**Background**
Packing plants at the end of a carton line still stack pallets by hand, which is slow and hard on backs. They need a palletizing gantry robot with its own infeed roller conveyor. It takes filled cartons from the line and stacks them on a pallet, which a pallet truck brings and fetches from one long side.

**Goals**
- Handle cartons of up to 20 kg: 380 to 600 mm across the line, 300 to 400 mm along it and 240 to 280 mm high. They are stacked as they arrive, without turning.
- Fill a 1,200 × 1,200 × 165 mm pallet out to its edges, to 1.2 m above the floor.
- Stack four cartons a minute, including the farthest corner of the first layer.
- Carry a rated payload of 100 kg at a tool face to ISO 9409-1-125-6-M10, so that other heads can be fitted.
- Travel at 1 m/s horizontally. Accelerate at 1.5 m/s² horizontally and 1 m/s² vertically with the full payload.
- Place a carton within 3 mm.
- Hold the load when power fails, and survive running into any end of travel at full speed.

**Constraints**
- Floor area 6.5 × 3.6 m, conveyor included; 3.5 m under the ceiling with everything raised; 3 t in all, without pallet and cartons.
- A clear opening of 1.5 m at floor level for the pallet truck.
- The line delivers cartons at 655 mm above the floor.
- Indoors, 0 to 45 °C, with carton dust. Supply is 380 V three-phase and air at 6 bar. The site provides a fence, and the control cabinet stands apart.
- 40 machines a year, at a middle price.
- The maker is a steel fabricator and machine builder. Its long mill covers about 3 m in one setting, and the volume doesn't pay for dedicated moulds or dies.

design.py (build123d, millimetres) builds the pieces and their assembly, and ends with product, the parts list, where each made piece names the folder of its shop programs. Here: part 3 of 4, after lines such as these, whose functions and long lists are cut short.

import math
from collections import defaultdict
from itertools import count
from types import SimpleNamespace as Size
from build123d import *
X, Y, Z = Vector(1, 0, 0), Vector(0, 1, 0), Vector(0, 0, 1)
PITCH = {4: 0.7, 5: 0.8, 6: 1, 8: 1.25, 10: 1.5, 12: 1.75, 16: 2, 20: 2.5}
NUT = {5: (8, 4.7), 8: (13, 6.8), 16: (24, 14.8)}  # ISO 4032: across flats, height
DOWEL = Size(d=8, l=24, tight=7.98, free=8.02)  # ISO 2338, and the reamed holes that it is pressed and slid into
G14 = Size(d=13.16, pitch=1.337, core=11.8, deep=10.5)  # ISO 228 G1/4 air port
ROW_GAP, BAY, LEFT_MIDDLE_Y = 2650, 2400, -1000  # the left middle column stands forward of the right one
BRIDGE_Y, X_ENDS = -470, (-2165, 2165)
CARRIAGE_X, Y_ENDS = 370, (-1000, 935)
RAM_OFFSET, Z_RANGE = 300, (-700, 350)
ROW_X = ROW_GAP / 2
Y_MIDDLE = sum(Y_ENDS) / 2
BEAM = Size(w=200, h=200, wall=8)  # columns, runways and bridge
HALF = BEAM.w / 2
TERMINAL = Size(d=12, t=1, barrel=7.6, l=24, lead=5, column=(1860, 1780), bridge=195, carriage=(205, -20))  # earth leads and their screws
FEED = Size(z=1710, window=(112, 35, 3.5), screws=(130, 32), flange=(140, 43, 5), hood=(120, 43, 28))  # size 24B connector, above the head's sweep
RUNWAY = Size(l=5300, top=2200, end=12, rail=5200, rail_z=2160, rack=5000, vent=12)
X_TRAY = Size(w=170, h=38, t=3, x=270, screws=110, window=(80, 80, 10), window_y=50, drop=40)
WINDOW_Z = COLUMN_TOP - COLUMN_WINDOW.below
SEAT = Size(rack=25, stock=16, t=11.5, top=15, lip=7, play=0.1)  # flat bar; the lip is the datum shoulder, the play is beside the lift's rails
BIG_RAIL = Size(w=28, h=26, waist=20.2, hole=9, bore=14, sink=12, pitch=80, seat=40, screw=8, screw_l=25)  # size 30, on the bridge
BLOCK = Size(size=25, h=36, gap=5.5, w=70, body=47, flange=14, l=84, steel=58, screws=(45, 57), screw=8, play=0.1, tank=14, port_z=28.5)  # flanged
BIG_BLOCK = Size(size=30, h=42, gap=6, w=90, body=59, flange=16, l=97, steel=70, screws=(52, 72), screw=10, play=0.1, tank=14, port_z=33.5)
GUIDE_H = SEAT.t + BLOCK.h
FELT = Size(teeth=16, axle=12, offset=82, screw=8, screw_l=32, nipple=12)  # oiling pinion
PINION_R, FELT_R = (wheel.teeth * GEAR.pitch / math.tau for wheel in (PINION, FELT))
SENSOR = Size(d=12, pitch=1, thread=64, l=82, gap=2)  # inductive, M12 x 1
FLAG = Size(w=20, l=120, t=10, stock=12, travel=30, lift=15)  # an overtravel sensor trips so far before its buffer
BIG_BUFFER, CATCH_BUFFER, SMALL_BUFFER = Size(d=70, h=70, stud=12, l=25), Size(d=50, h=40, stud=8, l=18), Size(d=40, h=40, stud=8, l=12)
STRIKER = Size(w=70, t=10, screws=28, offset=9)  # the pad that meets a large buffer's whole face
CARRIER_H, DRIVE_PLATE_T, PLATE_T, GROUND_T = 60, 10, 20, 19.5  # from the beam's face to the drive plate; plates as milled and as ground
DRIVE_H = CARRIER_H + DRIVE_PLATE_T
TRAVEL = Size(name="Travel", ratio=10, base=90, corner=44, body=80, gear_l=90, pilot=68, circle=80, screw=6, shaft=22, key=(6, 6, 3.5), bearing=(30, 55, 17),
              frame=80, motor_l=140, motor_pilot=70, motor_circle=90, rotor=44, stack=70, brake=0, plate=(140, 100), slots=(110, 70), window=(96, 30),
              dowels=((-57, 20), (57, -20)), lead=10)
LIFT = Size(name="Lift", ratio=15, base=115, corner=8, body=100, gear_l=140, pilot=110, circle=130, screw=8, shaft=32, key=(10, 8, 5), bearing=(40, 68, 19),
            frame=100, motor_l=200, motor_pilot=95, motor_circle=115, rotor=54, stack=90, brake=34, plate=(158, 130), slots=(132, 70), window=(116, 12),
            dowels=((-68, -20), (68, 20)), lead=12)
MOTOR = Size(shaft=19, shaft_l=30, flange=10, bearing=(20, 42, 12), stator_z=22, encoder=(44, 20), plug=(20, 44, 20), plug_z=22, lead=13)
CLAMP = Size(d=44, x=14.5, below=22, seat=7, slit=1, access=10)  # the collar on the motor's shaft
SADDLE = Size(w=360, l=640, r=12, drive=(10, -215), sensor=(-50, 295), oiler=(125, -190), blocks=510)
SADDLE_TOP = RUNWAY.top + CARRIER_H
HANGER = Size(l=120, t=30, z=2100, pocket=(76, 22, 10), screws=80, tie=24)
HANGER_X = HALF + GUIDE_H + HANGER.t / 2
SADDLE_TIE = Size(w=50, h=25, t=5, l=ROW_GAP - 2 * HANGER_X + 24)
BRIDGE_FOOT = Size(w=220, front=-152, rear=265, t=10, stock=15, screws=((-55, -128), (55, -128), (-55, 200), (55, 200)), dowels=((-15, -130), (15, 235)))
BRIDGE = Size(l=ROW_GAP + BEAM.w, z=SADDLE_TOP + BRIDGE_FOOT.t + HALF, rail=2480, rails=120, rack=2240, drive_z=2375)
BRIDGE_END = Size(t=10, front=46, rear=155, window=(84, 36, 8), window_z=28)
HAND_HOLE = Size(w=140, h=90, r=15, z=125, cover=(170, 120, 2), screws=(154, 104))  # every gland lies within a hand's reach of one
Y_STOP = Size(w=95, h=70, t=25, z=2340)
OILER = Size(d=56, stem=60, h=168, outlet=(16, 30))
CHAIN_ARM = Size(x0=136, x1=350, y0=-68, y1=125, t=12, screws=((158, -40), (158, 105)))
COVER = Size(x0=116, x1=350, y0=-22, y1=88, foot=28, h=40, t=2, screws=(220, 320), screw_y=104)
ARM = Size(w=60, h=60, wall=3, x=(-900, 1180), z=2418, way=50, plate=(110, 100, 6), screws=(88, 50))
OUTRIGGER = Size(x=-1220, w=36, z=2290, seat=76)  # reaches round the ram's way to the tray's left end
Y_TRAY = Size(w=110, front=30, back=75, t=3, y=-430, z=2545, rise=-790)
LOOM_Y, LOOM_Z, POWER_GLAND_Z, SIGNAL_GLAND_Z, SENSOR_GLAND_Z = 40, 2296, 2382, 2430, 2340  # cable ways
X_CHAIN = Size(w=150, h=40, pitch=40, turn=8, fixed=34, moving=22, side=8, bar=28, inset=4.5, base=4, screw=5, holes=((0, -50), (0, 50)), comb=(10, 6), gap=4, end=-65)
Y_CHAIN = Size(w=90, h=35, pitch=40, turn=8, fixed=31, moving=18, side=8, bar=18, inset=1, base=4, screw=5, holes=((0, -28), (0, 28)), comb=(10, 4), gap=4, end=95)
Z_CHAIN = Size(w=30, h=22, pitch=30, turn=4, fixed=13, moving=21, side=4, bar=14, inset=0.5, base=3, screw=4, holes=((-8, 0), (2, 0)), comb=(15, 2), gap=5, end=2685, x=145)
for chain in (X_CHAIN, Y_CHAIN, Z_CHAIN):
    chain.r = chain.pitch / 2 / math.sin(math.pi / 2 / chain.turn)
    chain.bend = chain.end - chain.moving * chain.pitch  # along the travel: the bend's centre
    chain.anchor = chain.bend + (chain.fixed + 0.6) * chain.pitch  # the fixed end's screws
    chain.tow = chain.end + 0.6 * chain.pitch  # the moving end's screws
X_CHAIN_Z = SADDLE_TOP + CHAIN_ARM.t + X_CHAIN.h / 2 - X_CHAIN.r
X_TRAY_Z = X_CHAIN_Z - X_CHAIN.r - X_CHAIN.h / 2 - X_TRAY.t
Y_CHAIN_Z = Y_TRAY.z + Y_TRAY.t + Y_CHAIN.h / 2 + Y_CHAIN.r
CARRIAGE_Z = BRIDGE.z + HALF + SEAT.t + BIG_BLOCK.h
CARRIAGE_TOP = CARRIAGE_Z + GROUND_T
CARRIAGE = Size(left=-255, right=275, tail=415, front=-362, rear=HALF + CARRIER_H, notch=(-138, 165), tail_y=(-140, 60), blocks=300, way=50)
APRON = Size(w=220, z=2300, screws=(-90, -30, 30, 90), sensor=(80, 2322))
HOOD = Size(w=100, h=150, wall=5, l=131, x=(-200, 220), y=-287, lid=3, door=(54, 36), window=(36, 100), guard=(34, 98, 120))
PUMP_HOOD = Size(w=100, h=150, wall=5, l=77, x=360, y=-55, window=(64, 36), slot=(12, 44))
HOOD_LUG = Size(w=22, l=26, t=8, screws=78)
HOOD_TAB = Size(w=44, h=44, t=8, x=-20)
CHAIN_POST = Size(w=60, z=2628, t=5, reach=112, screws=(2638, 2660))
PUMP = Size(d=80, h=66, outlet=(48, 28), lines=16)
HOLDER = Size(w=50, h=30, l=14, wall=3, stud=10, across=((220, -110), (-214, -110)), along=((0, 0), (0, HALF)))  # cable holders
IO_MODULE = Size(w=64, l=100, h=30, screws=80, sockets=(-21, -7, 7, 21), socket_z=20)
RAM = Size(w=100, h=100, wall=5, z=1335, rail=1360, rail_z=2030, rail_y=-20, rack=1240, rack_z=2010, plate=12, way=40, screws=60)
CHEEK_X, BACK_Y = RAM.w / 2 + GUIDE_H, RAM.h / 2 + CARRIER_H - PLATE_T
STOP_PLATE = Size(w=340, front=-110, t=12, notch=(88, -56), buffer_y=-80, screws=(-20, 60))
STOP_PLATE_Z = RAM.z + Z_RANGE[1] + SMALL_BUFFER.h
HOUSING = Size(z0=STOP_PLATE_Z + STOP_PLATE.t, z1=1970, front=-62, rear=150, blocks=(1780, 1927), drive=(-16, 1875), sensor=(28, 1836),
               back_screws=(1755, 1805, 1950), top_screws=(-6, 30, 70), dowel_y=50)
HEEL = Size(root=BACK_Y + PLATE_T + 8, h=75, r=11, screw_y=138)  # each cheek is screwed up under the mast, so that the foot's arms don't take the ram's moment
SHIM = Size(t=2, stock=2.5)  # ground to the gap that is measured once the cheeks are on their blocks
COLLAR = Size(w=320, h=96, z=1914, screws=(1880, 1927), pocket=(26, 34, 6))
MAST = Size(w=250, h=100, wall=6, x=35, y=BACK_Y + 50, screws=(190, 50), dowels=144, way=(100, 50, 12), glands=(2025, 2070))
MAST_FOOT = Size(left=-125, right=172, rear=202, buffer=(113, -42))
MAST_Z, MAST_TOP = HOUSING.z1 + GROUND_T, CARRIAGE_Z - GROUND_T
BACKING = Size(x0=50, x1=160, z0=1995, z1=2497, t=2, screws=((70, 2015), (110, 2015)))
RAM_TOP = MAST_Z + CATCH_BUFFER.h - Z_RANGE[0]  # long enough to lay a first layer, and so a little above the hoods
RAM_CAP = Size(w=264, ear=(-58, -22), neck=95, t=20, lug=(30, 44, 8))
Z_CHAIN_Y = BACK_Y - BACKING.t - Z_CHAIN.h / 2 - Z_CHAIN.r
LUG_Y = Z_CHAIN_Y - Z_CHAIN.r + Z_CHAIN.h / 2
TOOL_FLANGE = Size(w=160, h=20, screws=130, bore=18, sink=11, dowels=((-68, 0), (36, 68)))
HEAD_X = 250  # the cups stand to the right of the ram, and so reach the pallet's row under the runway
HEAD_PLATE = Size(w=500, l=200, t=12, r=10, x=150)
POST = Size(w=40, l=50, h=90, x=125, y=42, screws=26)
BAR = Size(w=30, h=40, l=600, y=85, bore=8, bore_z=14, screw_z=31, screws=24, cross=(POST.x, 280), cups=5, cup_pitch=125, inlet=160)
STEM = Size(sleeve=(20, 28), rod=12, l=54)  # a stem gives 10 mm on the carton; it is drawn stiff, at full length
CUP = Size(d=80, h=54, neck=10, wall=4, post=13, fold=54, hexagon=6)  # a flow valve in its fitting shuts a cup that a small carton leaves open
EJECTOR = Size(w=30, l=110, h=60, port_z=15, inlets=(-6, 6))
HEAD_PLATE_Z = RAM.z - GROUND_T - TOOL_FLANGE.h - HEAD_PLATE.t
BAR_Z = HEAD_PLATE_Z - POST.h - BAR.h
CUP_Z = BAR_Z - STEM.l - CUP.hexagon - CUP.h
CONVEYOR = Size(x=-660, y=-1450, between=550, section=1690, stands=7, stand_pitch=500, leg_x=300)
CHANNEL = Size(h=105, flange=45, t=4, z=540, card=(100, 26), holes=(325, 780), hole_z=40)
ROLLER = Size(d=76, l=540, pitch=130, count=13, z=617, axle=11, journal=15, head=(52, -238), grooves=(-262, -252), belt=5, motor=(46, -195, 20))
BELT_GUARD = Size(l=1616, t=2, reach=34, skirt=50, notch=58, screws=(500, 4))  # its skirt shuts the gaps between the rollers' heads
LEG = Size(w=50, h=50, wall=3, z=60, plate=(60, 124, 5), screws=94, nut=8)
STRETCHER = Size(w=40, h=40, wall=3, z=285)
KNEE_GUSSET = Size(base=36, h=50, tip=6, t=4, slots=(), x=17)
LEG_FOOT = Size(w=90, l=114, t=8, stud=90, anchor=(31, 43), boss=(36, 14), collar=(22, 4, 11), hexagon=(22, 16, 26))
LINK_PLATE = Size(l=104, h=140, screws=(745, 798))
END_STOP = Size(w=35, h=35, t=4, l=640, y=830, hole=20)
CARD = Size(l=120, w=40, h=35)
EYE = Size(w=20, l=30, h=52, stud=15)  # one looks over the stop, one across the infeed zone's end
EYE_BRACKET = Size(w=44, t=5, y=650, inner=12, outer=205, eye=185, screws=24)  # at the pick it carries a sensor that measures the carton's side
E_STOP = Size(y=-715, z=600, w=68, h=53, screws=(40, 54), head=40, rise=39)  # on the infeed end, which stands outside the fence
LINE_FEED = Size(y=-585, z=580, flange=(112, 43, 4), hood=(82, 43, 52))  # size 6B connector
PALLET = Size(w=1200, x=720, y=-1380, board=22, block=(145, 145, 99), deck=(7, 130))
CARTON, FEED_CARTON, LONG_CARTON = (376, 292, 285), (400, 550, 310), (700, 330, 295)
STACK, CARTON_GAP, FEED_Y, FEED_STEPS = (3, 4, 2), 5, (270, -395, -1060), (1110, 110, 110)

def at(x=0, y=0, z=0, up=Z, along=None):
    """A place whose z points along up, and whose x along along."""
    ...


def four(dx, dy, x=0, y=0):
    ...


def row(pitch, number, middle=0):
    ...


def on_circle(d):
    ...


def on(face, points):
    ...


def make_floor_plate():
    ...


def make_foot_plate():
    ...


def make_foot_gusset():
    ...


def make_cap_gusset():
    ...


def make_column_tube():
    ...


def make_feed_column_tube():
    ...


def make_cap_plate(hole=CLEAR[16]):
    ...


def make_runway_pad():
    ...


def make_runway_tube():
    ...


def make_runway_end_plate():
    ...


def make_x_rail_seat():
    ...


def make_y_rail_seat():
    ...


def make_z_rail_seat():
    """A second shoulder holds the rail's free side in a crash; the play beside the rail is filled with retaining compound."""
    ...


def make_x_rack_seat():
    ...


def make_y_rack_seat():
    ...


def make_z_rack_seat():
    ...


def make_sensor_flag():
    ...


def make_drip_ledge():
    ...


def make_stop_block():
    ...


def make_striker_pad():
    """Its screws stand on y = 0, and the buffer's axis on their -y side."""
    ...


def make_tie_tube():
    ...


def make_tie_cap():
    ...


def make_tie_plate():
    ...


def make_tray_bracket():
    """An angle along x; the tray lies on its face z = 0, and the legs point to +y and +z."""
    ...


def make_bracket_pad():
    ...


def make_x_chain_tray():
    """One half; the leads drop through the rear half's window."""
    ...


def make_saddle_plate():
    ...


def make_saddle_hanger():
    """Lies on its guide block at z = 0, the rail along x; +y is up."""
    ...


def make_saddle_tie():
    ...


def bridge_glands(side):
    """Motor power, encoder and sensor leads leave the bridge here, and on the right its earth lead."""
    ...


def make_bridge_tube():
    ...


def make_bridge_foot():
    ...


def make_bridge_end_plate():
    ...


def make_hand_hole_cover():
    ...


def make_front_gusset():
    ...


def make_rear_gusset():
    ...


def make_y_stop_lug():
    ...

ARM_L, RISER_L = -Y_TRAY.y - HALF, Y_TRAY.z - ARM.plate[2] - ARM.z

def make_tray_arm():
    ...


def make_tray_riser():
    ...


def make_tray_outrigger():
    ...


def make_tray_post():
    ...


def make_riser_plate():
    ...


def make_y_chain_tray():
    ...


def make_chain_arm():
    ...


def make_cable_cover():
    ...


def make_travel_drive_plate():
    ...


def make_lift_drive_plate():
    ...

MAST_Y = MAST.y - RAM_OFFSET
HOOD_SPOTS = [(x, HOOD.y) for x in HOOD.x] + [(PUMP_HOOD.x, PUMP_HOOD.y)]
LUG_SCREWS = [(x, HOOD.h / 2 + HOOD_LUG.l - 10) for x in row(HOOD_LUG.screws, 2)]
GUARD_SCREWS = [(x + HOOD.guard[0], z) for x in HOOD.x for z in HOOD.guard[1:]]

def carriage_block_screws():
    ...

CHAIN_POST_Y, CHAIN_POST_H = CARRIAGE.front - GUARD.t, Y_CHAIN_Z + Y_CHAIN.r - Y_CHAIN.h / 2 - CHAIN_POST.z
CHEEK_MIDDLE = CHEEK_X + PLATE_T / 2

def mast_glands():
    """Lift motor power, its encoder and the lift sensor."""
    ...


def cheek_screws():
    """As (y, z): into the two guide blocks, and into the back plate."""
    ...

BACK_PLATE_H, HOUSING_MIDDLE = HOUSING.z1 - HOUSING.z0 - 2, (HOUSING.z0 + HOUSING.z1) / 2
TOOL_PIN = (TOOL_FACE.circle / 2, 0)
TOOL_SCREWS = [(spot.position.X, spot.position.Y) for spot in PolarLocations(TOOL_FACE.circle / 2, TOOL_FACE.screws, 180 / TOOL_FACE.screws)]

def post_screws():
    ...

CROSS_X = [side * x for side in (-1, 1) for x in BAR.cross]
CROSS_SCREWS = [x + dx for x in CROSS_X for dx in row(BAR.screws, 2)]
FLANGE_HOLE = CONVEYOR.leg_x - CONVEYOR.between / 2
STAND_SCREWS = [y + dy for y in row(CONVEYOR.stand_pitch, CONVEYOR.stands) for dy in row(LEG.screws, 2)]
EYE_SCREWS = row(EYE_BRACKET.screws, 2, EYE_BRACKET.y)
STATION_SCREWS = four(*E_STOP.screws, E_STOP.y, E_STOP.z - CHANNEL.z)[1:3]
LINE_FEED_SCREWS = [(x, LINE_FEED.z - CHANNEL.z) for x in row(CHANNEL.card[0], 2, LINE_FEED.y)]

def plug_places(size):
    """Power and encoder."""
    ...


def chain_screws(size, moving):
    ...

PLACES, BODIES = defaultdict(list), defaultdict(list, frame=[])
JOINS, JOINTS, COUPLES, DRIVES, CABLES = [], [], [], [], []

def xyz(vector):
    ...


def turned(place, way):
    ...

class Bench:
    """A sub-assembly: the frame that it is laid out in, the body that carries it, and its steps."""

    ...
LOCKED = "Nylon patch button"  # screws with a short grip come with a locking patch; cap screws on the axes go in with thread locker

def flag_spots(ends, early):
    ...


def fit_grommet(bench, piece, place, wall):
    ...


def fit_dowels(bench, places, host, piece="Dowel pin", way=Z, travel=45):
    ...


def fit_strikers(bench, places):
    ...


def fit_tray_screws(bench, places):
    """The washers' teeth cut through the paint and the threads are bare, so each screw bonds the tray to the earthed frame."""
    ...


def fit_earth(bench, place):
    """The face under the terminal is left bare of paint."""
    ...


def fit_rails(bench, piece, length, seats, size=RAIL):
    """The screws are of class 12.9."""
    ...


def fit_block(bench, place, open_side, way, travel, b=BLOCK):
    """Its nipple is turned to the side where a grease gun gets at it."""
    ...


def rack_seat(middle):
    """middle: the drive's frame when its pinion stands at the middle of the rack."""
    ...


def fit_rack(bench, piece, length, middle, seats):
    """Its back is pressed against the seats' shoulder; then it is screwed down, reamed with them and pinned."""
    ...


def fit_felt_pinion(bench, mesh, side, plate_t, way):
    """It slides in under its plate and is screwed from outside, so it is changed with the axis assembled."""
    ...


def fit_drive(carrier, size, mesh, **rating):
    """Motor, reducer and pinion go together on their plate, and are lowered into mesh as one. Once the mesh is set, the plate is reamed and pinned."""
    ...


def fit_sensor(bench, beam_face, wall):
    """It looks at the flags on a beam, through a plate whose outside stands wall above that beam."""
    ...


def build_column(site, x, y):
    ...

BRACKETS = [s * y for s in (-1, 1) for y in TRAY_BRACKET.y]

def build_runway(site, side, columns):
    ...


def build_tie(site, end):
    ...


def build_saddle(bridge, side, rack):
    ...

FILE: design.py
def build_bridge(bridge, saddles):
    bench, foot_top = bridge.aside(), BRIDGE.z - HALF
    seats = [at(Y_MIDDLE, y, BRIDGE.z + HALF) for y in row(BRIDGE.rails, 2)]
    middle = at(Y_MIDDLE, HALF + DRIVE_H, BRIDGE.drive_z, Y, Z)
    tube = bench.put("Bridge tube", [at(z=BRIDGE.z)])
    for s in (-1, 1):
        foot = bench.put("Bridge foot", [at(s * ROW_X, 0, SADDLE_TOP)], -Z, weld=tube)
        bench.put("Bridge end plate", [at(s * (BRIDGE.l + BRIDGE_END.t) / 2, 0, foot_top, X)], X * s, weld=tube + foot)
        for piece, way in (("Front gusset", -Y), ("Rear gusset", Y)):
            bench.put(piece, [at(s * (ROW_X - HALF + BRIDGE_END.t / 2), way.Y * HALF, foot_top, along=way)], X, 200, weld=tube + foot)
    bench.put("Y rail seat", seats, weld=tube)
    rack_seats = bench.put("Y rack seat", [rack_seat(middle)], weld=tube)
    bench.put("Sensor flag", [at(end + APRON.sensor[0], HALF, APRON.sensor[1], Y) for end in flag_spots(Y_ENDS, FLAG.travel)], weld=tube)
    stops = [(s, end + s * (APRON.w / 2 + STRIKER.t + BIG_BUFFER.h)) for s, end in zip((-1, 1), Y_ENDS)]
    bench.put("Y stop lug", [at(x + s * Y_STOP.t / 2, HALF, Y_STOP.z, X) for s, x in stops], X, weld=tube)
    outrigger = bench.put("Tray outrigger", [at(z=OUTRIGGER.z)], -Y, weld=tube)
    post = bench.put("Tray post", [at(ARM.x[0], Y_TRAY.y, OUTRIGGER.z + PLATE_T)], weld=outrigger)
    arm = bench.put("Tray arm", [at(ARM.x[1], -HALF, ARM.z - ARM.h / 2, -Y)], weld=tube)
    riser = bench.put("Tray riser", [at(ARM.x[1], Y_TRAY.y - ARM.h / 2, ARM.z + RISER_L, -Z, -X)], -Z, weld=arm)
    for x, under in zip(ARM.x, (post, riser)):
        bench.put("Riser plate", [at(x, Y_TRAY.y, ARM.z + RISER_L)], weld=under)
    bridge.mount("bridge", bench)
    for k, (here, drive, mesh) in enumerate(saddles):
        here.screw("M12x25", on(at(z=foot_top), BRIDGE_FOOT.screws))
        # Foot and saddle are reamed together once the bridge runs free and square. The runways are set parallel to 0.3 mm, which the columns take up
        fit_dowels(here, on(at(z=foot_top - DOWEL.l), BRIDGE_FOOT.dowels), mesh.plate)
        fit_drive(here.view(drive), TRAVEL, mesh, rated=950, peak=2500, speed=1000)
        fit_sensor(here, at(*SADDLE.sensor, RUNWAY.top), CARRIER_H)
        here.put("Lubricator", [at((2 * k - 1) * SADDLE.oiler[0], SADDLE.oiler[1], SADDLE_TOP)], travel=40)
        bridge.put("Cable gland", bridge_glands(2 * k - 1), travel=12)
    ends = [at(s * (BRIDGE.l / 2 + BRIDGE_END.t), 0, foot_top, X * s, Y * s) for s in (-1, 1)]
    fit_grommet(bridge, "Bridge grommet", at(ARM.x[1], -HALF, ARM.z, -Y), tube[0])
    fit_grommet(bridge, "Bridge end grommet", ends[1] * Pos(LOOM_Y, BRIDGE_END.window_z), "Bridge end plate-2")
    for end in ends:
        bridge.put("Hand hole cover", [end * Pos(0, HAND_HOLE.z)])
        bridge.screw("M5x10", on(end * Pos(0, HAND_HOLE.z, HAND_HOLE.cover[2]), four(*HAND_HOLE.screws)), LOCKED)
    fit_earth(bridge, at(ROW_X, TERMINAL.bridge, foot_top, along=-X))
    bridge.put("Saddle tie", [at(0, SADDLE.blocks / 2, HANGER.z, -Z)], Y, 200)
    bridge.screw("M6x12", [at(x, y, HANGER.z - SADDLE_TIE.t, -Z) for x, y in four(ROW_GAP - 2 * HANGER_X, HANGER.tie, y=SADDLE.blocks / 2)], LOCKED)
    fit_rails(bridge, "Y profile rail 30", BRIDGE.rail, seats, BIG_RAIL)
    bridge.buffers("Large", [at(x, CARRIAGE.rear - PLATE_T / 2 + STRIKER.offset, Y_STOP.z, X * -s) for s, x in stops])
    return fit_rack(bridge, "Y rack", BRIDGE.rack, middle, rack_seats)


Y_DRIVE = at(0, HALF + DRIVE_H, BRIDGE.drive_z, Y, Z)
Z_DRIVE = at(HOUSING.drive[0], RAM.h / 2 + DRIVE_H, HOUSING.drive[1], Y)


def build_carriage(carriage, rack):
    mesh = Size(name="Y", axis="Y travel", rack=rack, along=CARRIAGE_X - Y_MIDDLE)
    for x, y in four(CARRIAGE.blocks, BRIDGE.rails):
        fit_block(carriage, at(x, y, CARRIAGE_Z - BIG_BLOCK.h, along=X * x), Y * y, X, BRIDGE.l / 2, BIG_BLOCK)
    carriage.put("Carriage plate", [at(z=CARRIAGE_Z)])
    carriage.screw("M10x30", on(at(z=CARRIAGE_TOP), carriage_block_screws()))
    mesh.plate, = carriage.put("Drive apron", [Y_DRIVE * Pos(0, 0, -DRIVE_PLATE_T)])
    carriage.screw("M10x35", [at(x, CARRIAGE.rear - PLATE_T / 2, CARRIAGE_TOP) for x in APRON.screws])
    fit_drive(carriage.view(Y_DRIVE), TRAVEL, mesh, rated=950, peak=2500, speed=1000)
    fit_sensor(carriage, at(APRON.sensor[0], HALF, APRON.sensor[1], Y), CARRIER_H)
    fit_strikers(carriage, [at(s * APRON.w / 2, CARRIAGE.rear - PLATE_T / 2, Y_STOP.z, X * s, Z * s) for s in (-1, 1)])
    fit_felt_pinion(carriage.view(Y_DRIVE), mesh, -1, PLATE_T, [X * -160])


def build_lift(axis):
    """The guide housing is built round the ram and screwed under the mast; the unit then goes under the carriage."""
    bench = axis.aside()
    ram = bench.view(body="ram")
    seats = [at(s * RAM.w / 2, RAM.rail_y, RAM.rail_z, X * s, Z * s) for s in (-1, 1)]
    middle = Pos(0, 0, RAM.rack_z - HOUSING.drive[1]) * Z_DRIVE
    tube = ram.put("Ram tube", [at(z=RAM.z)])
    foot = ram.put("Ram foot", [at(z=RAM.z - GROUND_T)], -Z, weld=tube)
    ram.put("Ram top plate", [at(z=RAM_TOP - RAM.plate)], weld=tube)
    ram.put("Z rail seat", seats, weld=tube)
    rack_seats = ram.put("Z rack seat", [rack_seat(middle)], weld=tube)
    ram.put("Sensor flag", [at(-RAM.w / 2, HOUSING.sensor[0], HOUSING.sensor[1] - end, -X, Z) for end in flag_spots(Z_RANGE, FLAG.lift)], weld=tube)
    fit_dowels(ram, on(at(z=RAM.z - GROUND_T - DOWEL.l / 2), TOOL_FLANGE.dowels), foot[0], way=-Z)
    fit_rails(ram, "Z profile rail 25", RAM.rail, seats)
    mesh = Size(name="Z", axis="Z lift", rack=fit_rack(ram, "Z rack", RAM.rack, middle, rack_seats), along=RAM.rack_z - HOUSING.drive[1])
    for s in (-1, 1):
        for z, inward in zip(HOUSING.blocks, (Z, -Z)):
            fit_block(bench, at(s * (RAM.w / 2 + SEAT.t), RAM.rail_y, z, X * s, inward), -Y, Z, RAM.rail)
        bench.put("Guide cheek", [at(s * CHEEK_MIDDLE, 0, HOUSING.z0, X)], X * s)
    sides = lambda spots: [at(s * (CHEEK_X + PLATE_T), y, z, X * s) for s in (-1, 1) for y, z in spots]
    bench.screw("M8x30", sides(cheek_screws()[0]))
    mesh.plate, = bench.put("Guide back plate", [Z_DRIVE * Pos(0, 0, -DRIVE_PLATE_T)])
    bench.put("Fitting shim", [at(CHEEK_X - SHIM.t, BACK_Y + PLATE_T / 2, HOUSING_MIDDLE, X)], X)
    bench.screw("M8x35", sides(cheek_screws()[1]))
    bench.put("Collar plate", [at(0, HOUSING.front, COLLAR.z, -Y)])
    bench.screw("M8x35", [at(s * CHEEK_MIDDLE, HOUSING.front - PLATE_T, z, -Y) for s in (-1, 1) for z in COLLAR.screws])
    bench.put("Lift stop plate", [at(z=STOP_PLATE_Z)], -Y, 250)
    bench.screw("M8x25", [at(s * CHEEK_MIDDLE, y, STOP_PLATE_Z, -Z) for s in (-1, 1) for y in STOP_PLATE.screws])
    bench.buffers("Small", [at(s * CHEEK_MIDDLE, STOP_PLATE.buffer_y, STOP_PLATE_Z, -Z) for s in (-1, 1)])
    mast = bench.aside()
    tube = mast.put("Mast tube", [at(MAST.x, MAST.y, MAST_Z)])
    mast.put("Mast foot", [at(z=HOUSING.z1)], -Z, weld=tube)
    mast.put("Mast head", [at(MAST.x, MAST.y, MAST_TOP)], weld=tube)
    bench.mount("mast", mast, Y)
    bench.screw("M10x35", [at(s * CHEEK_MIDDLE, y, MAST_Z) for s in (-1, 1) for y in HOUSING.top_screws])
    bench.screw("M10x90", [at(s * CHEEK_MIDDLE, HEEL.screw_y, HOUSING.z1 - HEEL.h, -Z) for s in (-1, 1)])
    for k, x in enumerate(row(2 * CHEEK_MIDDLE, 2), 1):
        fit_dowels(bench, [at(x, HOUSING.dowel_y, HOUSING.z1 - DOWEL.l / 2)], f"Guide cheek-{k}")
    bench.buffers("Catch", [at(s * MAST_FOOT.buffer[0], MAST_FOOT.buffer[1], MAST_Z) for s in (-1, 1)])
    bench.put("Chain backing", [at(0, BACK_Y, BACKING.z0, -Y)], X, 150)
    bench.screw("M4x10", [at(x, BACK_Y - BACKING.t, z, -Y) for x, z in BACKING.screws], LOCKED)
    bench.put("Cable gland", mast_glands(), travel=12)
    fit_drive(bench.view(Z_DRIVE), LIFT, mesh, rated=2090, peak=6000, speed=667)
    fit_sensor(bench, at(-RAM.w / 2, *HOUSING.sensor, -X), GUIDE_H + PLATE_T)
    fit_felt_pinion(bench.view(Z_DRIVE), mesh, 1, PLATE_T, [X * -10, Y * 120, Z * 150])
    cap = ram.aside()
    plate = cap.put("Ram cap", [at(z=RAM_TOP)])
    cap.put("Chain lug", [at(Z_CHAIN.x, LUG_Y, RAM_TOP, -Y)], -Y, weld=plate)
    fit_grommet(cap, "Ram grommet", at(z=RAM_TOP + RAM_CAP.t), plate[0])
    ram.mount("ram cap", cap)
    ram.screw("M10x30", on(at(z=RAM_TOP + RAM_CAP.t), four(RAM.screws, RAM.screws)))
    axis.mount("lift unit", bench, -Y, 800)
    axis.screw("M12x35", on(at(z=CARRIAGE_TOP), four(*MAST.screws, MAST.x, MAST.y)))
    fit_dowels(axis, [at(x, MAST.y, CARRIAGE_Z - DOWEL.l / 2) for x in row(MAST.dowels, 2, MAST.x)], "Mast head-1")
    fit_grommet(axis, "Mast grommet", at(MAST.x, MAST.y, CARRIAGE_TOP), "Carriage plate-1")


def build_head(ram):
    bench, bar_top = ram.aside(at(HEAD_X)), BAR_Z + BAR.h
    bench.put("Vacuum bar", [at(0, BAR.y, BAR_Z)])
    bench.put("Cross bar", [at(x, 0, BAR_Z) for x in CROSS_X], -Y)
    bench.put("Vacuum bar", [at(0, -BAR.y, BAR_Z)], -Y)
    bench.screw("M6x40", [at(x, s * (BAR.y + BAR.w / 2), BAR_Z + BAR.screw_z, Y * s) for s in (-1, 1) for x in CROSS_SCREWS])
    bench.put("Screw plug", [at(x, y, BAR_Z + BAR.bore_z, X * x, Y) for x, y in four(BAR.l, 2 * BAR.y)], travel=20)
    bench.put("Push-in fitting", [at(BAR.inlet, y, bar_top) for y in row(2 * BAR.y, 2)], travel=20)
    bench.put("Head post", on(at(z=bar_top + POST.h / 2), four(2 * POST.x, 2 * POST.y)))
    bench.screw("M8x55", [at(x, y, BAR_Z, -Z) for x, y in post_screws()])
    bench.put("Vacuum ejector", [at(POST.x + POST.w / 2, 0, bar_top + POST.h / 2)], X, 150)
    bench.screw("M5x40", [at(POST.x + POST.w / 2 + EJECTOR.w, y, bar_top + POST.h / 2, X) for y in row(2 * POST.y, 2)])
    plate, = bench.put("Head plate", [at(-HEAD_X, 0, HEAD_PLATE_Z)])
    JOINS.append([*bench.put("Centring ring", [at(-HEAD_X, 0, HEAD_PLATE_Z + HEAD_PLATE.t)], travel=30), plate, "press"])
    fit_dowels(bench, on(at(-HEAD_X, 0, HEAD_PLATE_Z), [TOOL_PIN]), plate, "Flange pin")
    bench.screw("M8x25", on(at(z=HEAD_PLATE_Z + HEAD_PLATE.t), post_screws()))
    for spot in [Pos(x, y, BAR_Z) for x in row(BAR.cup_pitch, BAR.cups) for y in row(2 * BAR.y, 2)]:
        bench.step([bench.copy("Stem sleeve", spot), bench.copy("Stem plunger", spot)], -Z, 30)
        bench.step([bench.copy(piece, spot * Pos(0, 0, -STEM.l)) for piece in ("Cup fitting", "Suction cup")], -Z, 30)
    ram.put("Tool flange", [at(z=HEAD_PLATE_Z + HEAD_PLATE.t)], -Z)
    ram.screw("M10x25", on(at(z=HEAD_PLATE_Z + HEAD_PLATE.t + TOOL_FLANGE.sink, up=-Z), four(TOOL_FLANGE.screws, TOOL_FLANGE.screws)), clear=15)
    ram.mount("head", bench, -Z)
    ram.screw("M10x30", [at(x, y, HEAD_PLATE_Z, -Z) for x, y in TOOL_SCREWS])


def build_hoods(carriage):
    deck = carriage.view(at(z=CARRIAGE_TOP))
    deck.put("Fieldbus module", [at(*HOOD_SPOTS[0])])
    deck.screw("M5x40", [at(HOOD.x[0], y, IO_MODULE.h) for y in row(IO_MODULE.screws, 2, HOOD.y)])
    deck.put("Oil pump", [at(*HOOD_SPOTS[2])])
    deck.put("Cable holder", on(at(), HOLDER.across) + [at(*spot, along=Y) for spot in HOLDER.along])
    fit_earth(deck, at(*TERMINAL.carriage, along=-X))
    kinds = (("Hood tube", "Hood lid", HOOD.l), ("Hood tube", "Cable hood lid", HOOD.l), ("Pump hood tube", "Hood lid", PUMP_HOOD.l))
    for spot, (wall, lid, high) in zip(HOOD_SPOTS, kinds):
        bench = deck.aside(at(*spot))
        tube = bench.put(wall, [at()])
        top = bench.put(lid, [at(z=high)], weld=tube)
        if spot == HOOD_SPOTS[0]:
            bench.put("Hood tab", [at(HOOD_TAB.x, 0, high + HOOD.lid + HOOD_TAB.h / 2, -Y)], Y, weld=top)
        bench.put("Hood lug", [at(x) for x in row(HOOD_LUG.screws, 2)], Y, weld=tube)
        deck.mount("hood", bench, travel=200)
        deck.screw("M6x20", on(at(*spot, HOOD_LUG.t), LUG_SCREWS))
    fit_grommet(deck, "Hood grommet", at(*HOOD_SPOTS[1], HOOD.l + HOOD.lid), "Cable hood lid-1")
    deck.put("Ram guard", [at(0, CARRIAGE.front, 0, -Y)])
    deck.screw("M5x10", [at(x, CHAIN_POST_Y, z, -Y) for x, z in GUARD_SCREWS], LOCKED)
    carriage.put("Chain post", [at(Y_CHAIN.tow, CHAIN_POST_Y, CHAIN_POST.z)], -Y)
    carriage.screw("M5x10", [at(Y_CHAIN.tow, CHAIN_POST_Y - CHAIN_POST.t, z, -Y) for z in CHAIN_POST.screws], LOCKED)


X_CHAIN_AT = at(ROW_X + X_TRAY.x, BRIDGE_Y + X_CHAIN.bend, X_CHAIN_Z, along=Y)
Y_CHAIN_AT = at(CARRIAGE_X + Y_CHAIN.bend, BRIDGE_Y + Y_TRAY.y, Y_CHAIN_Z)
Z_CHAIN_AT = at(CARRIAGE_X + Z_CHAIN.x, BRIDGE_Y - RAM_OFFSET + Z_CHAIN_Y, Z_CHAIN.bend, -Y, Z)


def fit_chain(site, axis, size, place, bodies, way, tray=None):
    """A tray is too thin to tap: there the fixed end has nuts."""
    runs = [site.copy(f"{axis} energy chain {run} run", place, body) for run, body in zip(("resting", "travelling"), bodies)]
    site.step(runs, way, 500)
    for moving, body in enumerate(bodies):
        site.view(place, body).screw(f"M{size.screw}x{12 if tray and not moving else 10}", chain_screws(size, moving), LOCKED)
    if tray:
        site.view(place, bodies[0]).put("Nut M5", [spot * at(z=-size.base - tray.t, up=-Z) for spot in chain_screws(size, False)], travel=20)


def build_stand(line, y):
    bench = line.aside(Pos(0, y))
    stretcher = bench.put("Stand stretcher", [at(z=STRETCHER.z)])
    for s in (-1, 1):
        x = s * CONVEYOR.leg_x
        leg = bench.put("Stand leg", [at(x, 0, LEG.z)], X * s, weld=stretcher)
        top = bench.put("Leg top plate", [at(x, 0, CHANNEL.z - LEG.plate[2])], weld=leg)
        bench.put("Leg end plate", [at(x, 0, LEG.z - LEG.nut)], -Z, 40, weld=leg)
        bench.put("Stand gusset", [at(x - s * LEG.w / 2, 0, STRETCHER.z - STRETCHER.h / 2, -Z, X * -s)], weld=leg + stretcher)
        bench.put("Knee gusset", [at(x + s * KNEE_GUSSET.x, LEG.h / 2, CHANNEL.z - LEG.plate[2], -Z, Y)], X, weld=leg + top)
    for x in row(2 * CONVEYOR.leg_x, 2):
        foot = bench.aside(at(x))
        foot.step([foot.copy("Stand foot"), foot.copy("Levelling stud")])
        foot.put("Lock nut M16", [at(z=LEG.z - LEG.nut - NUT[16][1])], travel=60)
        bench.mount("levelling foot", foot, -Z, 50)
    line.mount("stand", bench)
    if abs(y) == max(row(CONVEYOR.stand_pitch, CONVEYOR.stands)):  # the end stands are fixed to the floor
        line.put("Stand anchor bolt", [at(x, y, LEG_FOOT.t) * Pos(*LEG_FOOT.anchor) for x in row(2 * CONVEYOR.leg_x, 2)], travel=100)


def fit_belt_guard(flange, sensor):
    """On a left channel's top flange; the sensor's bracket lies under that flange and shares two screws."""
    b = EYE_BRACKET
    flange.put("Belt guard", [at()])
    flange.screw("M5x10", [at(x, FLANGE_HOLE, BELT_GUARD.t) for x in row(*BELT_GUARD.screws)], LOCKED)
    flange.put("Sensor bracket", [at(b.y, 0, -CHANNEL.t)], Y)
    flange.screw("M5x12", [at(x, FLANGE_HOLE, BELT_GUARD.t) for x in EYE_SCREWS], LOCKED)
    flange.put(sensor, [at(b.y, b.eye, -CHANNEL.t, along=Y)])
    flange.put("Self-locking nut M8", [at(b.y, b.eye, -CHANNEL.t - b.t, -Z)], travel=20)


def fit_infeed_end(channel):
    station, connector = (at(size.y, CHANNEL.t, size.z - CHANNEL.z, Y) for size in (E_STOP, LINE_FEED))
    channel.step([channel.copy("Emergency stop station", station), channel.copy("Emergency stop button", station * Pos(0, 0, E_STOP.h))], Y)
    channel.put("Conveyor connector", [connector])
    channel.screw("M4x10", [at(x, CHANNEL.t + LINE_FEED.flange[2], z, Y) for x, z in STATION_SCREWS + LINE_FEED_SCREWS], LOCKED, clear=E_STOP.h)

def build_conveyor(site):
    line = site.view(Pos(CONVEYOR.x, CONVEYOR.y))
    sections, half, top = row(CONVEYOR.section, 2), CONVEYOR.between / 2, CHANNEL.z + CHANNEL.h
    for y in row(CONVEYOR.stand_pitch, CONVEYOR.stands):
        build_stand(line, y)

    def nuts(s, spots, z, up):
        line.step([line.copy("Self-locking nut M8", at(s * CONVEYOR.leg_x, y, z, up)) for y in spots], [up * 20, X * s * 100])

    def side(s):
        links = [sections[0] - y for y in LINK_PLATE.screws]
        for y in sections:
            line.put("Side channel", [at(s * half, y, CHANNEL.z, along=Y * -s)], Y, 60)
        line.step([line.copy("Cap screw M8x20", at(s * CONVEYOR.leg_x, y, CHANNEL.z - LEG.plate[2], -Z)) for y in STAND_SCREWS], [Z * -25, X * -s * 100])
        line.put("Link plate", [at(s * half, sections[0] - sum(LINK_PLATE.screws) / 2, CHANNEL.z, along=Y * -s)], -Z)
        line.screw("M8x20", [at(s * CONVEYOR.leg_x, y, CHANNEL.z - CHANNEL.t, -Z) for y in links])
        nuts(s, STAND_SCREWS + links, CHANNEL.z + CHANNEL.t, Z)

    side(-1)
    lead_roller = ROLLER.count // 2
    for zone, middle in zip(("infeed", "pick"), sections):
        spots = [at(0, y, ROLLER.z, X) for y in row(ROLLER.pitch, ROLLER.count, middle)]
        joints = [line.hinge(f"{zone} roller {k + 1}", spot) for k, spot in enumerate(spots)]
        kinds = ["Drive roller" if k == lead_roller else "Roller" for k in range(ROLLER.count)]
        units = [line.step([line.copy(f"{kind} axle", spot), line.copy(f"{kind} tube", spot, joint)], X) for kind, spot, joint in zip(kinds, spots, joints)]
        belts = [line.copy("Roller belt", spot * Pos(ROLLER.pitch / 2, 0, ROLLER.grooves[k % 2])) for k, spot in enumerate(spots[:-1])]
        line.steps.append({"put": belts, "in_place": "wound"})  # each endless belt is stretched over its two rollers as they go in
        for k, belt in enumerate(belts):
            led, leader = (k, k + 1) if k < lead_roller else (k + 1, k)
            COUPLES.append({"follows": joints[led], "drive": joints[leader], "between": [units[led][1], units[leader][1]], "belt": belt})
        DRIVES.append({"joint": joints[lead_roller], "by": units[lead_roller], "rated": 3.2, "peak": 8, "speed": 750})
    side(1)  # the axles are sprung, so a roller is changed with both channels in place; they are drawn stiff
    line.put("Roller drive card", [at(-half - CHANNEL.t, y, CHANNEL.z + CHANNEL.card[1], -X) for y in sections], travel=60)
    line.screw("M4x40", [at(-half - CHANNEL.t - CARD.h, y + dy, CHANNEL.z + CHANNEL.card[1], -X) for y in sections for dy in row(CHANNEL.card[0], 2)])
    for y, sensor in zip(sections, ("Photo-eye", "Distance sensor")):
        fit_belt_guard(line.view(at(-half, y, top, along=Y)), sensor)
    fit_infeed_end(line.view(at(-half, sections[0], CHANNEL.z, along=Y)))
    stop = sections[1] + END_STOP.y
    line.put("Carton stop", [at(0, stop - END_STOP.hole, top)])
    line.screw("M8x20", [at(x, stop, top + END_STOP.t) for x in row(2 * CONVEYOR.leg_x, 2)])
    for s in (-1, 1):
        nuts(s, [stop], top - CHANNEL.t, -Z)
    line.put("Photo-eye", [at(0, stop, top + END_STOP.t, along=Y)])
    line.step([line.copy("Self-locking nut M8", at(0, stop, top, -Z))], [Z * -20, Y * 100])
    for k, (y, free) in enumerate(zip(FEED_Y, FEED_STEPS), 1):
        name, spot = f"carton {k}", at(0, y, ROLLER.z + ROLLER.d / 2)
        line.view(body=name).put("Incoming carton", [spot], travel=400)
        JOINTS.append({"name": name, "type": "slide", "on": "frame", "moves": name, "at": xyz((line.frame * spot).position), "axis": xyz(Y), "range": [0, free], "loose": True})


def load_cartons(site, ram):
    stack = site.view(Pos(PALLET.x, PALLET.y))
    spots = [(x, y) for x in row(CARTON[0] + CARTON_GAP, STACK[0]) for y in row(CARTON[1] + CARTON_GAP, STACK[1])]
    below = stack.put("Pallet", [at()], travel=300) * len(spots)
    for layer in range(STACK[2]):
        above = stack.put("Stacked carton", on(at(z=3 * PALLET.board + PALLET.block[2] + layer * CARTON[2]), spots))
        JOINS.extend([a, b, "rests"] for a, b in zip(above, below))
        below = above
    ram.put("Held carton", [at(HEAD_X, 0, CUP_Z - LONG_CARTON[2])], Y, 600)


def build_gantry():
    site = Bench()
    bridge = site.view(Pos(0, BRIDGE_Y), "bridge")
    carriage = bridge.view(Pos(CARRIAGE_X, 0), "carriage")
    axis = carriage.view(Pos(0, -RAM_OFFSET))
    saddles = []
    for side, columns in ((-1, (-BAY, LEFT_MIDDLE_Y, BAY)), (1, (-BAY, 0, BAY))):
        for y in columns:
            build_column(site, side * ROW_X, y)
        saddles.append(build_saddle(bridge, side, build_runway(site, side, columns)))
    for end in (-1, 1):
        build_tie(site, end)
    build_carriage(carriage, build_bridge(bridge, saddles))
    build_lift(axis)
    fit_chain(site, "Z", Z_CHAIN, Z_CHAIN_AT, ("carriage", "ram"), -Y)
    build_head(axis.view(body="ram"))
    build_hoods(carriage)
    bridge.put("Y chain tray", [at(0, Y_TRAY.y, Y_TRAY.z)], -Y, 200)
    fit_tray_screws(bridge, on(at(0, Y_TRAY.y, Y_TRAY.z + Y_TRAY.t), [spot for x in ARM.x for spot in four(*ARM.screws, x)]))
    fit_chain(site, "Y", Y_CHAIN, Y_CHAIN_AT, ("bridge", "carriage"), [Z * 40, Y * -300], Y_TRAY)
    fit_grommet(bridge, "Tray grommet", at(ARM.x[1], Y_TRAY.y, Y_TRAY.z + Y_TRAY.t), "Y chain tray-1")
    site.put("X chain tray", [at(ROW_X + X_TRAY.x, 0, X_TRAY_Z, along=-Y)], Y, 300)
    site.put("X chain tray", [at(ROW_X + X_TRAY.x, 0, X_TRAY_Z, along=Y)], -Y, 300)
    fit_tray_screws(site, [at(x, y, X_TRAY_Z + X_TRAY.t) for y in BRACKETS for x in row(X_TRAY.screws, 2, ROW_X + X_TRAY.x)])
    fit_grommet(site, "Drop grommet", at(ROW_X + X_TRAY.x, X_TRAY.window_y, X_TRAY_Z + X_TRAY.t), "X chain tray-2")
    saddle, arm_top = saddles[1][0], SADDLE_TOP + CHAIN_ARM.t
    saddle.put("Chain arm", [at(z=SADDLE_TOP)])
    saddle.screw("M8x25", on(at(z=arm_top), CHAIN_ARM.screws))
    fit_chain(site, "X", X_CHAIN, X_CHAIN_AT, ("frame", "bridge"), [Z * 45, X * 300], X_TRAY)
    saddle.put("Cable cover", [at(z=arm_top)], travel=300)
    saddle.screw("M5x10", [at(x, COVER.screw_y, arm_top + COVER.t) for x in COVER.screws], LOCKED)
    connector = at(ROW_X, HALF, FEED.z, Y)
    fit_grommet(site, "Window grommet", at(ROW_X + HALF, 0, WINDOW_Z, X), "Feed column tube-1")
    site.put("Cable gland", [at(ROW_X, HALF, TERMINAL.column[0], Y)], travel=200)
    fit_earth(site, at(ROW_X, HALF, TERMINAL.column[1], Y, -X))
    site.put("Base connector", [connector])
    site.screw("M4x12", on(connector * Pos(0, 0, FEED.flange[2]), four(*FEED.screws)), LOCKED)
    build_conveyor(site)
    load_cartons(site, axis.view(body="ram"))
    return site.steps


# ======== Cables, hoses and oil lines. A way is a list of corners: (body, point, bend radius or None)

ORIGINS = {"frame": Vector(), "bridge": Vector(0, BRIDGE_Y), "carriage": Vector(CARRIAGE_X, BRIDGE_Y), "ram": Vector(CARRIAGE_X, BRIDGE_Y - RAM_OFFSET)}


def corner(body, x, y, z, radius=None):
    return body, ORIGINS[body] + Vector(x, y, z), radius


def onward(way, **legs):
    """Goes on square to the axes; each word begins with the coordinate that it sets."""
    for word, value in legs.items():
        body, point, _ = way[-1]
        way = way + [corner(body, *(value if word[0] == name else old for name, old in zip("xyz", point - ORIGINS[body])))]
    return way


def beside(spine, offset):
    """The way of one line of a loom that follows spine."""
    way = [(spine[0][0], spine[0][1] + offset, None)]
    for (_, before, _), (body, point, radius), (_, after, _) in zip(spine, spine[1:], spine[2:]):
        a, b = (point - before).normalized(), (after - point).normalized()
        shift = offset.dot(b) / (1 + a.dot(b))
        way.append((body, point + offset - a * shift, radius - offset.dot((b - a * a.dot(b)).normalized())))
        offset -= (a + b) * shift
    return way + [(spine[-1][0], spine[-1][1] + offset, None)]


def chain_bend(place, size, body, lane=0):
    return [(body, (place * Pos(-size.r, lane, side * size.r)).position, size.r) for side in (-1, 1)]


def plugged(way, drive):
    """Leads a way on through the plug at its end, into the motor's housing."""
    body, end, _ = way[-1]
    return way + [(body, end + (end - way[-2][1]).normalized() * MOTOR.plug[1] / 2 - turned(drive, X) * (MOTOR.plug[0] / 2 + 4), None)]


def lay(d, way, finish="black rubber"):
    through = [(way[0][0], way[0][1], (way[1][1] - way[0][1]).normalized())]
    for (_, before, _), (body, point, radius), (_, after, _) in zip(way, way[1:], way[2:]):
        a, b = (point - before).normalized(), (after - point).normalized()
        reach = (radius or 3.3 * d) * (a - b).length / (a + b).length
        through += [(body, point - a * reach, a), (body, point + b * reach, b)]
    through.append((way[-1][0], way[-1][1], (way[-1][1] - way[-2][1]).normalized()))
    through = through[:1] + [b for a, b in zip(through, through[1:]) if (b[1] - a[1]).length > 0.5]
    CABLES.append({"d": d, "finish": finish, "through": [[body, xyz(point), xyz(heading)] for body, point, heading in through]})


def lay_cables():
    """A line's place in the loom: u across the chain, v tiers above its middle."""
    encoder, sensor, oil, tier = 7, 5, 4, 5.5
    entry = corner("bridge", BRIDGE.l / 2 + BRIDGE_END.t, LOOM_Y, LOOM_Z)
    tray_x, arm_x, riser_x, upper = ROW_X + X_TRAY.x, ARM.x[1] - 3, ARM.x[1] + 8, Y_CHAIN_Z + Y_CHAIN.r
    door_z, drop = CARRIAGE_TOP + HOLDER.h / 2, X_TRAY.drop
    to_base = [entry, corner("bridge", entry[1].X + 20, LOOM_Y, LOOM_Z, 100), corner("bridge", entry[1].X + 70, LOOM_Y, X_CHAIN_Z + X_CHAIN.r, 100),
               corner("bridge", tray_x, LOOM_Y, X_CHAIN_Z + X_CHAIN.r, 62), *chain_bend(X_CHAIN_AT, X_CHAIN, "bridge")[::-1],
               corner("frame", tray_x, drop, X_CHAIN_Z - X_CHAIN.r, 42), corner("frame", tray_x, drop, X_TRAY_Z - 50, 56),
               corner("frame", ROW_X + HALF + 35, drop, WINDOW_Z, 62), corner("frame", ROW_X, drop, WINDOW_Z, 62), corner("frame", ROW_X, drop, FEED.z, 46), corner("frame", ROW_X, HALF - BEAM.wall, FEED.z)]
    to_carriage = [entry, corner("bridge", arm_x, LOOM_Y, LOOM_Z, 46), corner("bridge", arm_x, LOOM_Y, ARM.z, 52), corner("bridge", riser_x, Y_TRAY.y, ARM.z, 46),
                   corner("bridge", riser_x, Y_TRAY.y, Y_CHAIN_Z - Y_CHAIN.r, 42), *chain_bend(Y_CHAIN_AT, Y_CHAIN, "carriage"),
                   corner("carriage", HOOD.x[1] - 30, Y_TRAY.y, upper, 48), corner("carriage", HOOD.x[1], HOOD.y, upper - 45, 48),
                   corner("carriage", HOOD.x[1], HOOD.y, door_z)]
    on_bridge = lambda u, v: beside(to_base, Vector(0, u, tier * v))[::-1]
    out_of_door = lambda u, v: [corner("carriage", HOOD.x[1] - u, HOOD.y + y, door_z + tier * v) for y in (tier * v, HOOD.h / 2)]
    on_carriage = lambda u, v: on_bridge(u, v) + beside(to_carriage, Vector(0, u, tier * v))[1:-1] + out_of_door(u, v)
    outlets = lambda drive, size: [(drive * place * Pos(0, MOTOR.plug[1] / 2)).position for place in plug_places(size)]
    nipple = lambda drive, side: (drive * Pos(PINION_R - FELT_R, side * FELT.offset, FELT.nipple - DRIVE_PLATE_T)).position
    sensor_end = FLAG.t + SENSOR.gap + SENSOR.l
    for s in (-1, 1):  # X motors, their sensors and oil lines
        drive = at(s * ROW_X + SADDLE.drive[0], SADDLE.drive[1], RUNWAY.top + DRIVE_H)
        (a, b), n = outlets(drive, TRAVEL), nipple(drive, -1)
        lay(TRAVEL.lead, plugged(onward(on_bridge(-24, s), x=a.X, z=a.Z, y=a.Y), drive))
        lay(encoder, plugged(onward(on_bridge(21, s), x=b.X, z=SIGNAL_GLAND_Z, y=b.Y + 35, z2=b.Z, y2=b.Y), drive))
        lay(sensor, onward(on_bridge(14.5, 1.42 * s), x=s * ROW_X + SADDLE.sensor[0], z=SENSOR_GLAND_Z, y=SADDLE.sensor[1], z2=RUNWAY.top + sensor_end))
        lay(oil, onward([corner("bridge", s * (ROW_X + SADDLE.oiler[0]), SADDLE.oiler[1] - OILER.outlet[0], SADDLE_TOP + OILER.outlet[1])], y=n.Y, x=n.X, z=n.Z))
    t, barrel = TERMINAL, TERMINAL.barrel / 2 + 0.2  # earth to column, bridge and carriage
    lay(t.lead, onward([corner("frame", ROW_X - 42, HALF - BEAM.wall, FEED.z)], y=70, z=FEED.z + 90, x=ROW_X, z2=t.column[0], y2=HALF + 55, z3=t.column[0] - 35,
                       y3=HALF + barrel, z4=t.column[1] + t.l), "green plastic")
    lay(t.lead, onward(on_bridge(14.5, -0.47), x=ROW_X, z=SENSOR_GLAND_Z, y=HALF + 52, z2=BRIDGE.z - HALF + barrel, y2=t.bridge - t.l))
    lay(t.lead, onward(on_carriage(14.5, 0.47), y=t.carriage[1] - 75) + [corner("carriage", t.carriage[0], t.carriage[1] - y, CARRIAGE_TOP + barrel) for y in (40, t.l)])
    lift = Pos(0, -RAM_OFFSET) * Z_DRIVE
    lanes = (-13, 8)
    for d, lane, plug in zip((TRAVEL.lead, encoder), lanes, outlets(Y_DRIVE, TRAVEL)):
        lay(d, plugged(onward(on_carriage(lane, 1), y=plug.Y, z=plug.Z, x=plug.X), Y_DRIVE))
    for d, lane, plug, dy, gland in zip((LIFT.lead, encoder), lanes, outlets(lift, LIFT), (-10, 10), MAST.glands):
        lay(d, plugged(onward(on_carriage(lane, -1), y=MAST_Y + dy, x=plug.X, z=gland, y2=plug.Y, z2=plug.Z), lift))
    socket = [corner("carriage", HOOD.x[0] + x, HOOD.y + IO_MODULE.l / 2 + 14, CARRIAGE_TOP + IO_MODULE.socket_z) for x in IO_MODULE.sockets]
    lay(8, onward(on_carriage(-2, 1), y=0) + onward(socket[:1], y=0)[::-1])  # fieldbus with 24 V
    lay(sensor, onward(socket[1:2], y=HALF, x=APRON.sensor[0], y2=HALF + sensor_end + 35, z=APRON.sensor[1], y3=HALF + sensor_end))
    lay(sensor, onward(socket[3:], y=MAST_Y, x=0, z=MAST.glands[0], x2=-RAM.w / 2 - sensor_end - 18, z2=HOUSING.sensor[1], y2=HOUSING.sensor[0] - RAM_OFFSET,
                       x3=-RAM.w / 2 - sensor_end))
    pump = [corner("carriage", PUMP_HOOD.x + x, PUMP_HOOD.y + PUMP.outlet[0], CARRIAGE_TOP + PUMP.outlet[1]) for x in row(PUMP.lines, 2)]
    a, b = nipple(lift, 1), nipple(Y_DRIVE, -1)
    lay(oil, onward(pump[:1], y=70, x=MAST.x + 40, y2=MAST_Y, z=a.Z, x2=a.X, y3=a.Y))
    lay(oil, onward(pump[1:], y=b.Y + 30, x=b.X, z=b.Z, y2=b.Y))
    ejector_z, arch = BAR_Z + BAR.h + POST.h / 2, RAM_TOP + RAM_CAP.t + 30
    for d, start, lane, inlet in zip((10, 6), (on_carriage(-2, -1), socket[2:3]), (5, -6), EJECTOR.inlets):  # air and signal to the head
        way = onward(start, y=MAST_Y + 20, z=CARRIAGE_TOP + 100, x=Z_CHAIN.x - lane, y2=Z_CHAIN_Y + Z_CHAIN.r - RAM_OFFSET, z2=Z_CHAIN.anchor)
        way += [*chain_bend(Z_CHAIN_AT, Z_CHAIN, "ram", lane), corner("ram", Z_CHAIN.x - lane, Z_CHAIN_Y - Z_CHAIN.r, arch), corner("ram", 0, inlet, arch)]
        lay(d, onward(way, z=ejector_z, x=HEAD_X + POST.x + POST.w / 2))
    for s in (-1, 1):  # vacuum
        lay(8, onward([corner("ram", HEAD_X + BAR.inlet, s * (EJECTOR.l / 2 - 12), ejector_z + EJECTOR.port_z)], y=s * BAR.y, z=BAR_Z + BAR.h + 2.5), "#17465e plastic")
    web_x, card_z = CONVEYOR.x - CONVEYOR.between / 2, CHANNEL.z + CHANNEL.card[1]
    cards = row(CONVEYOR.section, 2, CONVEYOR.y)
    inlet, eye_x = row(LINE_FEED.hood[0], 2, cards[0] + LINE_FEED.y), web_x - EYE_BRACKET.eye - EYE.w / 2
    lay(6, onward([corner("frame", web_x - 30, inlet[0], E_STOP.z - 10)], y=cards[0] + E_STOP.y + E_STOP.w / 2))  # emergency stop
    lay(8, onward([corner("frame", web_x - 20, inlet[1], card_z)], y=cards[0] - CARD.l / 2))  # 24 V and fieldbus
    for y in cards:  # drive rollers, and the sensors beside them
        lay(sensor, onward([corner("frame", web_x - 10, y, ROLLER.z)], x=web_x - 30, z=card_z + CARD.w / 2 - 3))
        lay(4, onward([corner("frame", eye_x, y + EYE_BRACKET.y, CHANNEL.z + CHANNEL.h + 12)], x=eye_x - 20, z=card_z, x2=web_x - 60, y=y + 25, x3=web_x - CHANNEL.t - CARD.h))
    lay(8, onward([corner("frame", web_x - 20, cards[0] + CARD.l / 2, card_z)], y=cards[1] - CARD.l / 2))
    eye = corner("frame", CONVEYOR.x, cards[1] + END_STOP.y + EYE.w / 2, CHANNEL.z + CHANNEL.h + 16)
    lay(4, onward([eye], y=eye[1].Y + 20, z=CHANNEL.z - 20, x=web_x - 60, y2=cards[1], z2=card_z, x2=web_x - CHANNEL.t - CARD.h))


# ======== The list of pieces

YELLOW, BLACK, GREY, DARK = "#f0a512 paint", "#242426 paint", "#6f7073 paint", "#4b4c50 paint"


def made(name, finish=YELLOW, material="mild steel S235", **more):
    return {name: {"folder": name.lower().replace(" ", "_"), "material": material, "finish": finish, **more}}


def bought(name, what, material, finish, grams, *threads, **more):
    return {name: {"bought": what, "material": material, "finish": finish, "grams": grams, **({"threads": list(threads)} if threads else {}), **more}}


def thread(male, d, z0, z1, spot=(0, 0), pitch=None):
    return {"male": male, "d": d, "pitch": pitch or PITCH.get(d, G14.pitch), "from": [*spot, z0], "to": [*spot, z1]}


def sensor_thread(z0, z1, spot):
    return [thread(False, SENSOR.d, z0, z1, spot, SENSOR.pitch)]


def clamp_thread(size):
    return {**thread(False, 5, 0, 0), "from": [CLAMP.x, -CLAMP.slit / 2, size.gear_l - CLAMP.below], "to": [CLAMP.x, -2 * CLAMP.seat, size.gear_l - CLAMP.below]}


def block_threads(b):
    x = b.l / 2 + b.tank
    return ([thread(False, b.screw, b.h, b.h - b.flange, spot) for spot in four(*b.screws)]
            + [{**thread(False, 6, 0, 0), "from": [x, 0, b.port_z], "to": [x - 7, 0, b.port_z]}])


def reducer_threads(size):
    return ([thread(False, size.screw, 0, 13, spot) for spot in on_circle(size.circle)]
            + [thread(False, size.screw, size.gear_l, size.gear_l - 13, spot) for spot in on_circle(size.motor_circle)])


def copies(name, piece):
    return [place * piece for place in PLACES[name]]


TRAVEL.motor = "AC servo motor 1 kW, 400 V, 3.18 N m, 3000 rpm, 80 frame, with 17 bit multi-turn absolute encoder"
LIFT.motor = "AC servo motor 1.5 kW, 400 V, 4.77 N m, 3000 rpm, 100 frame, with 17 bit multi-turn absolute encoder and 24 V spring brake 8 N m"
TRAVEL.reducer = "planetary reducer size 90, 10 to 1, 100 N m rated, 180 N m peak, 5 arcmin, taper roller bearings 32006, lip seals"
LIFT.reducer = "planetary reducer size 115, 15 to 1, 230 N m, 5 arcmin, taper roller bearings 32008, lip seals"
BLOCK.what = "profile rail carriage 25, flanged, 26.5 kN, with wipers, oil reservoir and angled nipple"
BIG_BLOCK.what = "profile rail carriage 30, flanged, 38.7 kN, with wipers, oil reservoir and angled nipple"
BIG_BUFFER.what = "cellular polyurethane buffer 70 x 70 with stud M12 x 25, 270 J in 45 mm"
CATCH_BUFFER.what = "cellular polyurethane buffer 50 x 40 with stud M8 x 18, 80 J in 26 mm"
SMALL_BUFFER.what = "cellular polyurethane buffer 40 x 40 with stud M8 x 12, 50 J in 26 mm"
CUP.what = "bellows suction cup 80 mm, 1.5 folds, nitrile, 170 N, G1/4 male fitting with self-closing flow valve"
LEG_FOOT.what = "levelling foot M16, spindle with hexagon, swivelling in a steel base 90 x 114 with fixing hole"

if __name__ == "__main__":
    order = build_gantry()
    lay_cables()
    assembly = Compound(children=[
        *copies("Floor plate", make_floor_plate()),  # Floor plate
        *copies("Foot plate", make_foot_plate()),  # Foot plate
        *copies("Column tube", make_column_tube()),  # Column tube
        *copies("Feed column tube", make_feed_column_tube()),  # Feed column tube
        *copies("Cap plate", make_cap_plate()),  # Cap plate
        *copies("Foot gusset", make_foot_gusset()),  # Foot gusset
        *copies("Cap gusset", make_cap_gusset()),  # Cap gusset
        *copies("Runway tube", make_runway_tube()),  # Runway tube
        *copies("Runway end plate", make_runway_end_plate()),  # Runway end plate
        *copies("Runway pad", make_runway_pad()),  # Runway pad
        *copies("X rail seat", make_x_rail_seat()),  # X rail seat
        *copies("X rack seat", make_x_rack_seat()),  # X rack seat
        *copies("Y rail seat", make_y_rail_seat()),  # Y rail seat
        *copies("Y rack seat", make_y_rack_seat()),  # Y rack seat
        *copies("Z rail seat", make_z_rail_seat()),  # Z rail seat
        *copies("Z rack seat", make_z_rack_seat()),  # Z rack seat
        *copies("Sensor flag", make_sensor_flag()),  # Sensor flag
        *copies("Bracket pad", make_bracket_pad()),  # Bracket pad
        *copies("Tray bracket", make_tray_bracket()),  # Tray bracket
        *copies("Drip ledge", make_drip_ledge()),  # Drip ledge
        *copies("Stop block", make_stop_block()),  # Stop block
        *copies("Striker pad", make_striker_pad()),  # Striker pad
        *copies("X chain tray", make_x_chain_tray()),  # X chain tray
        *copies("Tie tube", make_tie_tube()),  # Tie tube
        *copies("Tie cap", make_tie_cap()),  # Tie cap
        *copies("Tie plate", make_tie_plate()),  # Tie plate
        *copies("Saddle tie", make_saddle_tie()),  # Saddle tie
        *copies("Bridge tube", make_bridge_tube()),  # Bridge tube
        *copies("Bridge foot", make_bridge_foot()),  # Bridge foot
        *copies("Bridge end plate", make_bridge_end_plate()),  # Bridge end plate
        *copies("Hand hole cover", make_hand_hole_cover()),  # Hand hole cover
        *copies("Front gusset", make_front_gusset()),  # Front gusset
        *copies("Rear gusset", make_rear_gusset()),  # Rear gusset
        *copies("Tray outrigger", make_tray_outrigger()),  # Tray outrigger
        *copies("Tray post", make_tray_post()),  # Tray post
        *copies("Tray arm", make_tray_arm()),  # Tray arm
        *copies("Tray riser", make_tray_riser()),  # Tray riser
        *copies("Riser plate", make_riser_plate()),  # Riser plate
        *copies("Chain arm", make_chain_arm()),  # Chain arm
        *copies("Saddle plate", make_saddle_plate()),  # Saddle plate
        *copies("Saddle hanger", make_saddle_hanger()),  # Saddle hanger
        *copies("Y stop lug", make_y_stop_lug()),  # Y stop lug
        *copies("Y chain tray", make_y_chain_tray()),  # Y chain tray
        *copies("Cable cover", make_cable_cover()),  # Cable cover
        *copies("Travel drive plate", make_travel_drive_plate()),  # Travel drive plate
        *copies("Lift drive plate", make_lift_drive_plate()),  # Lift drive plate
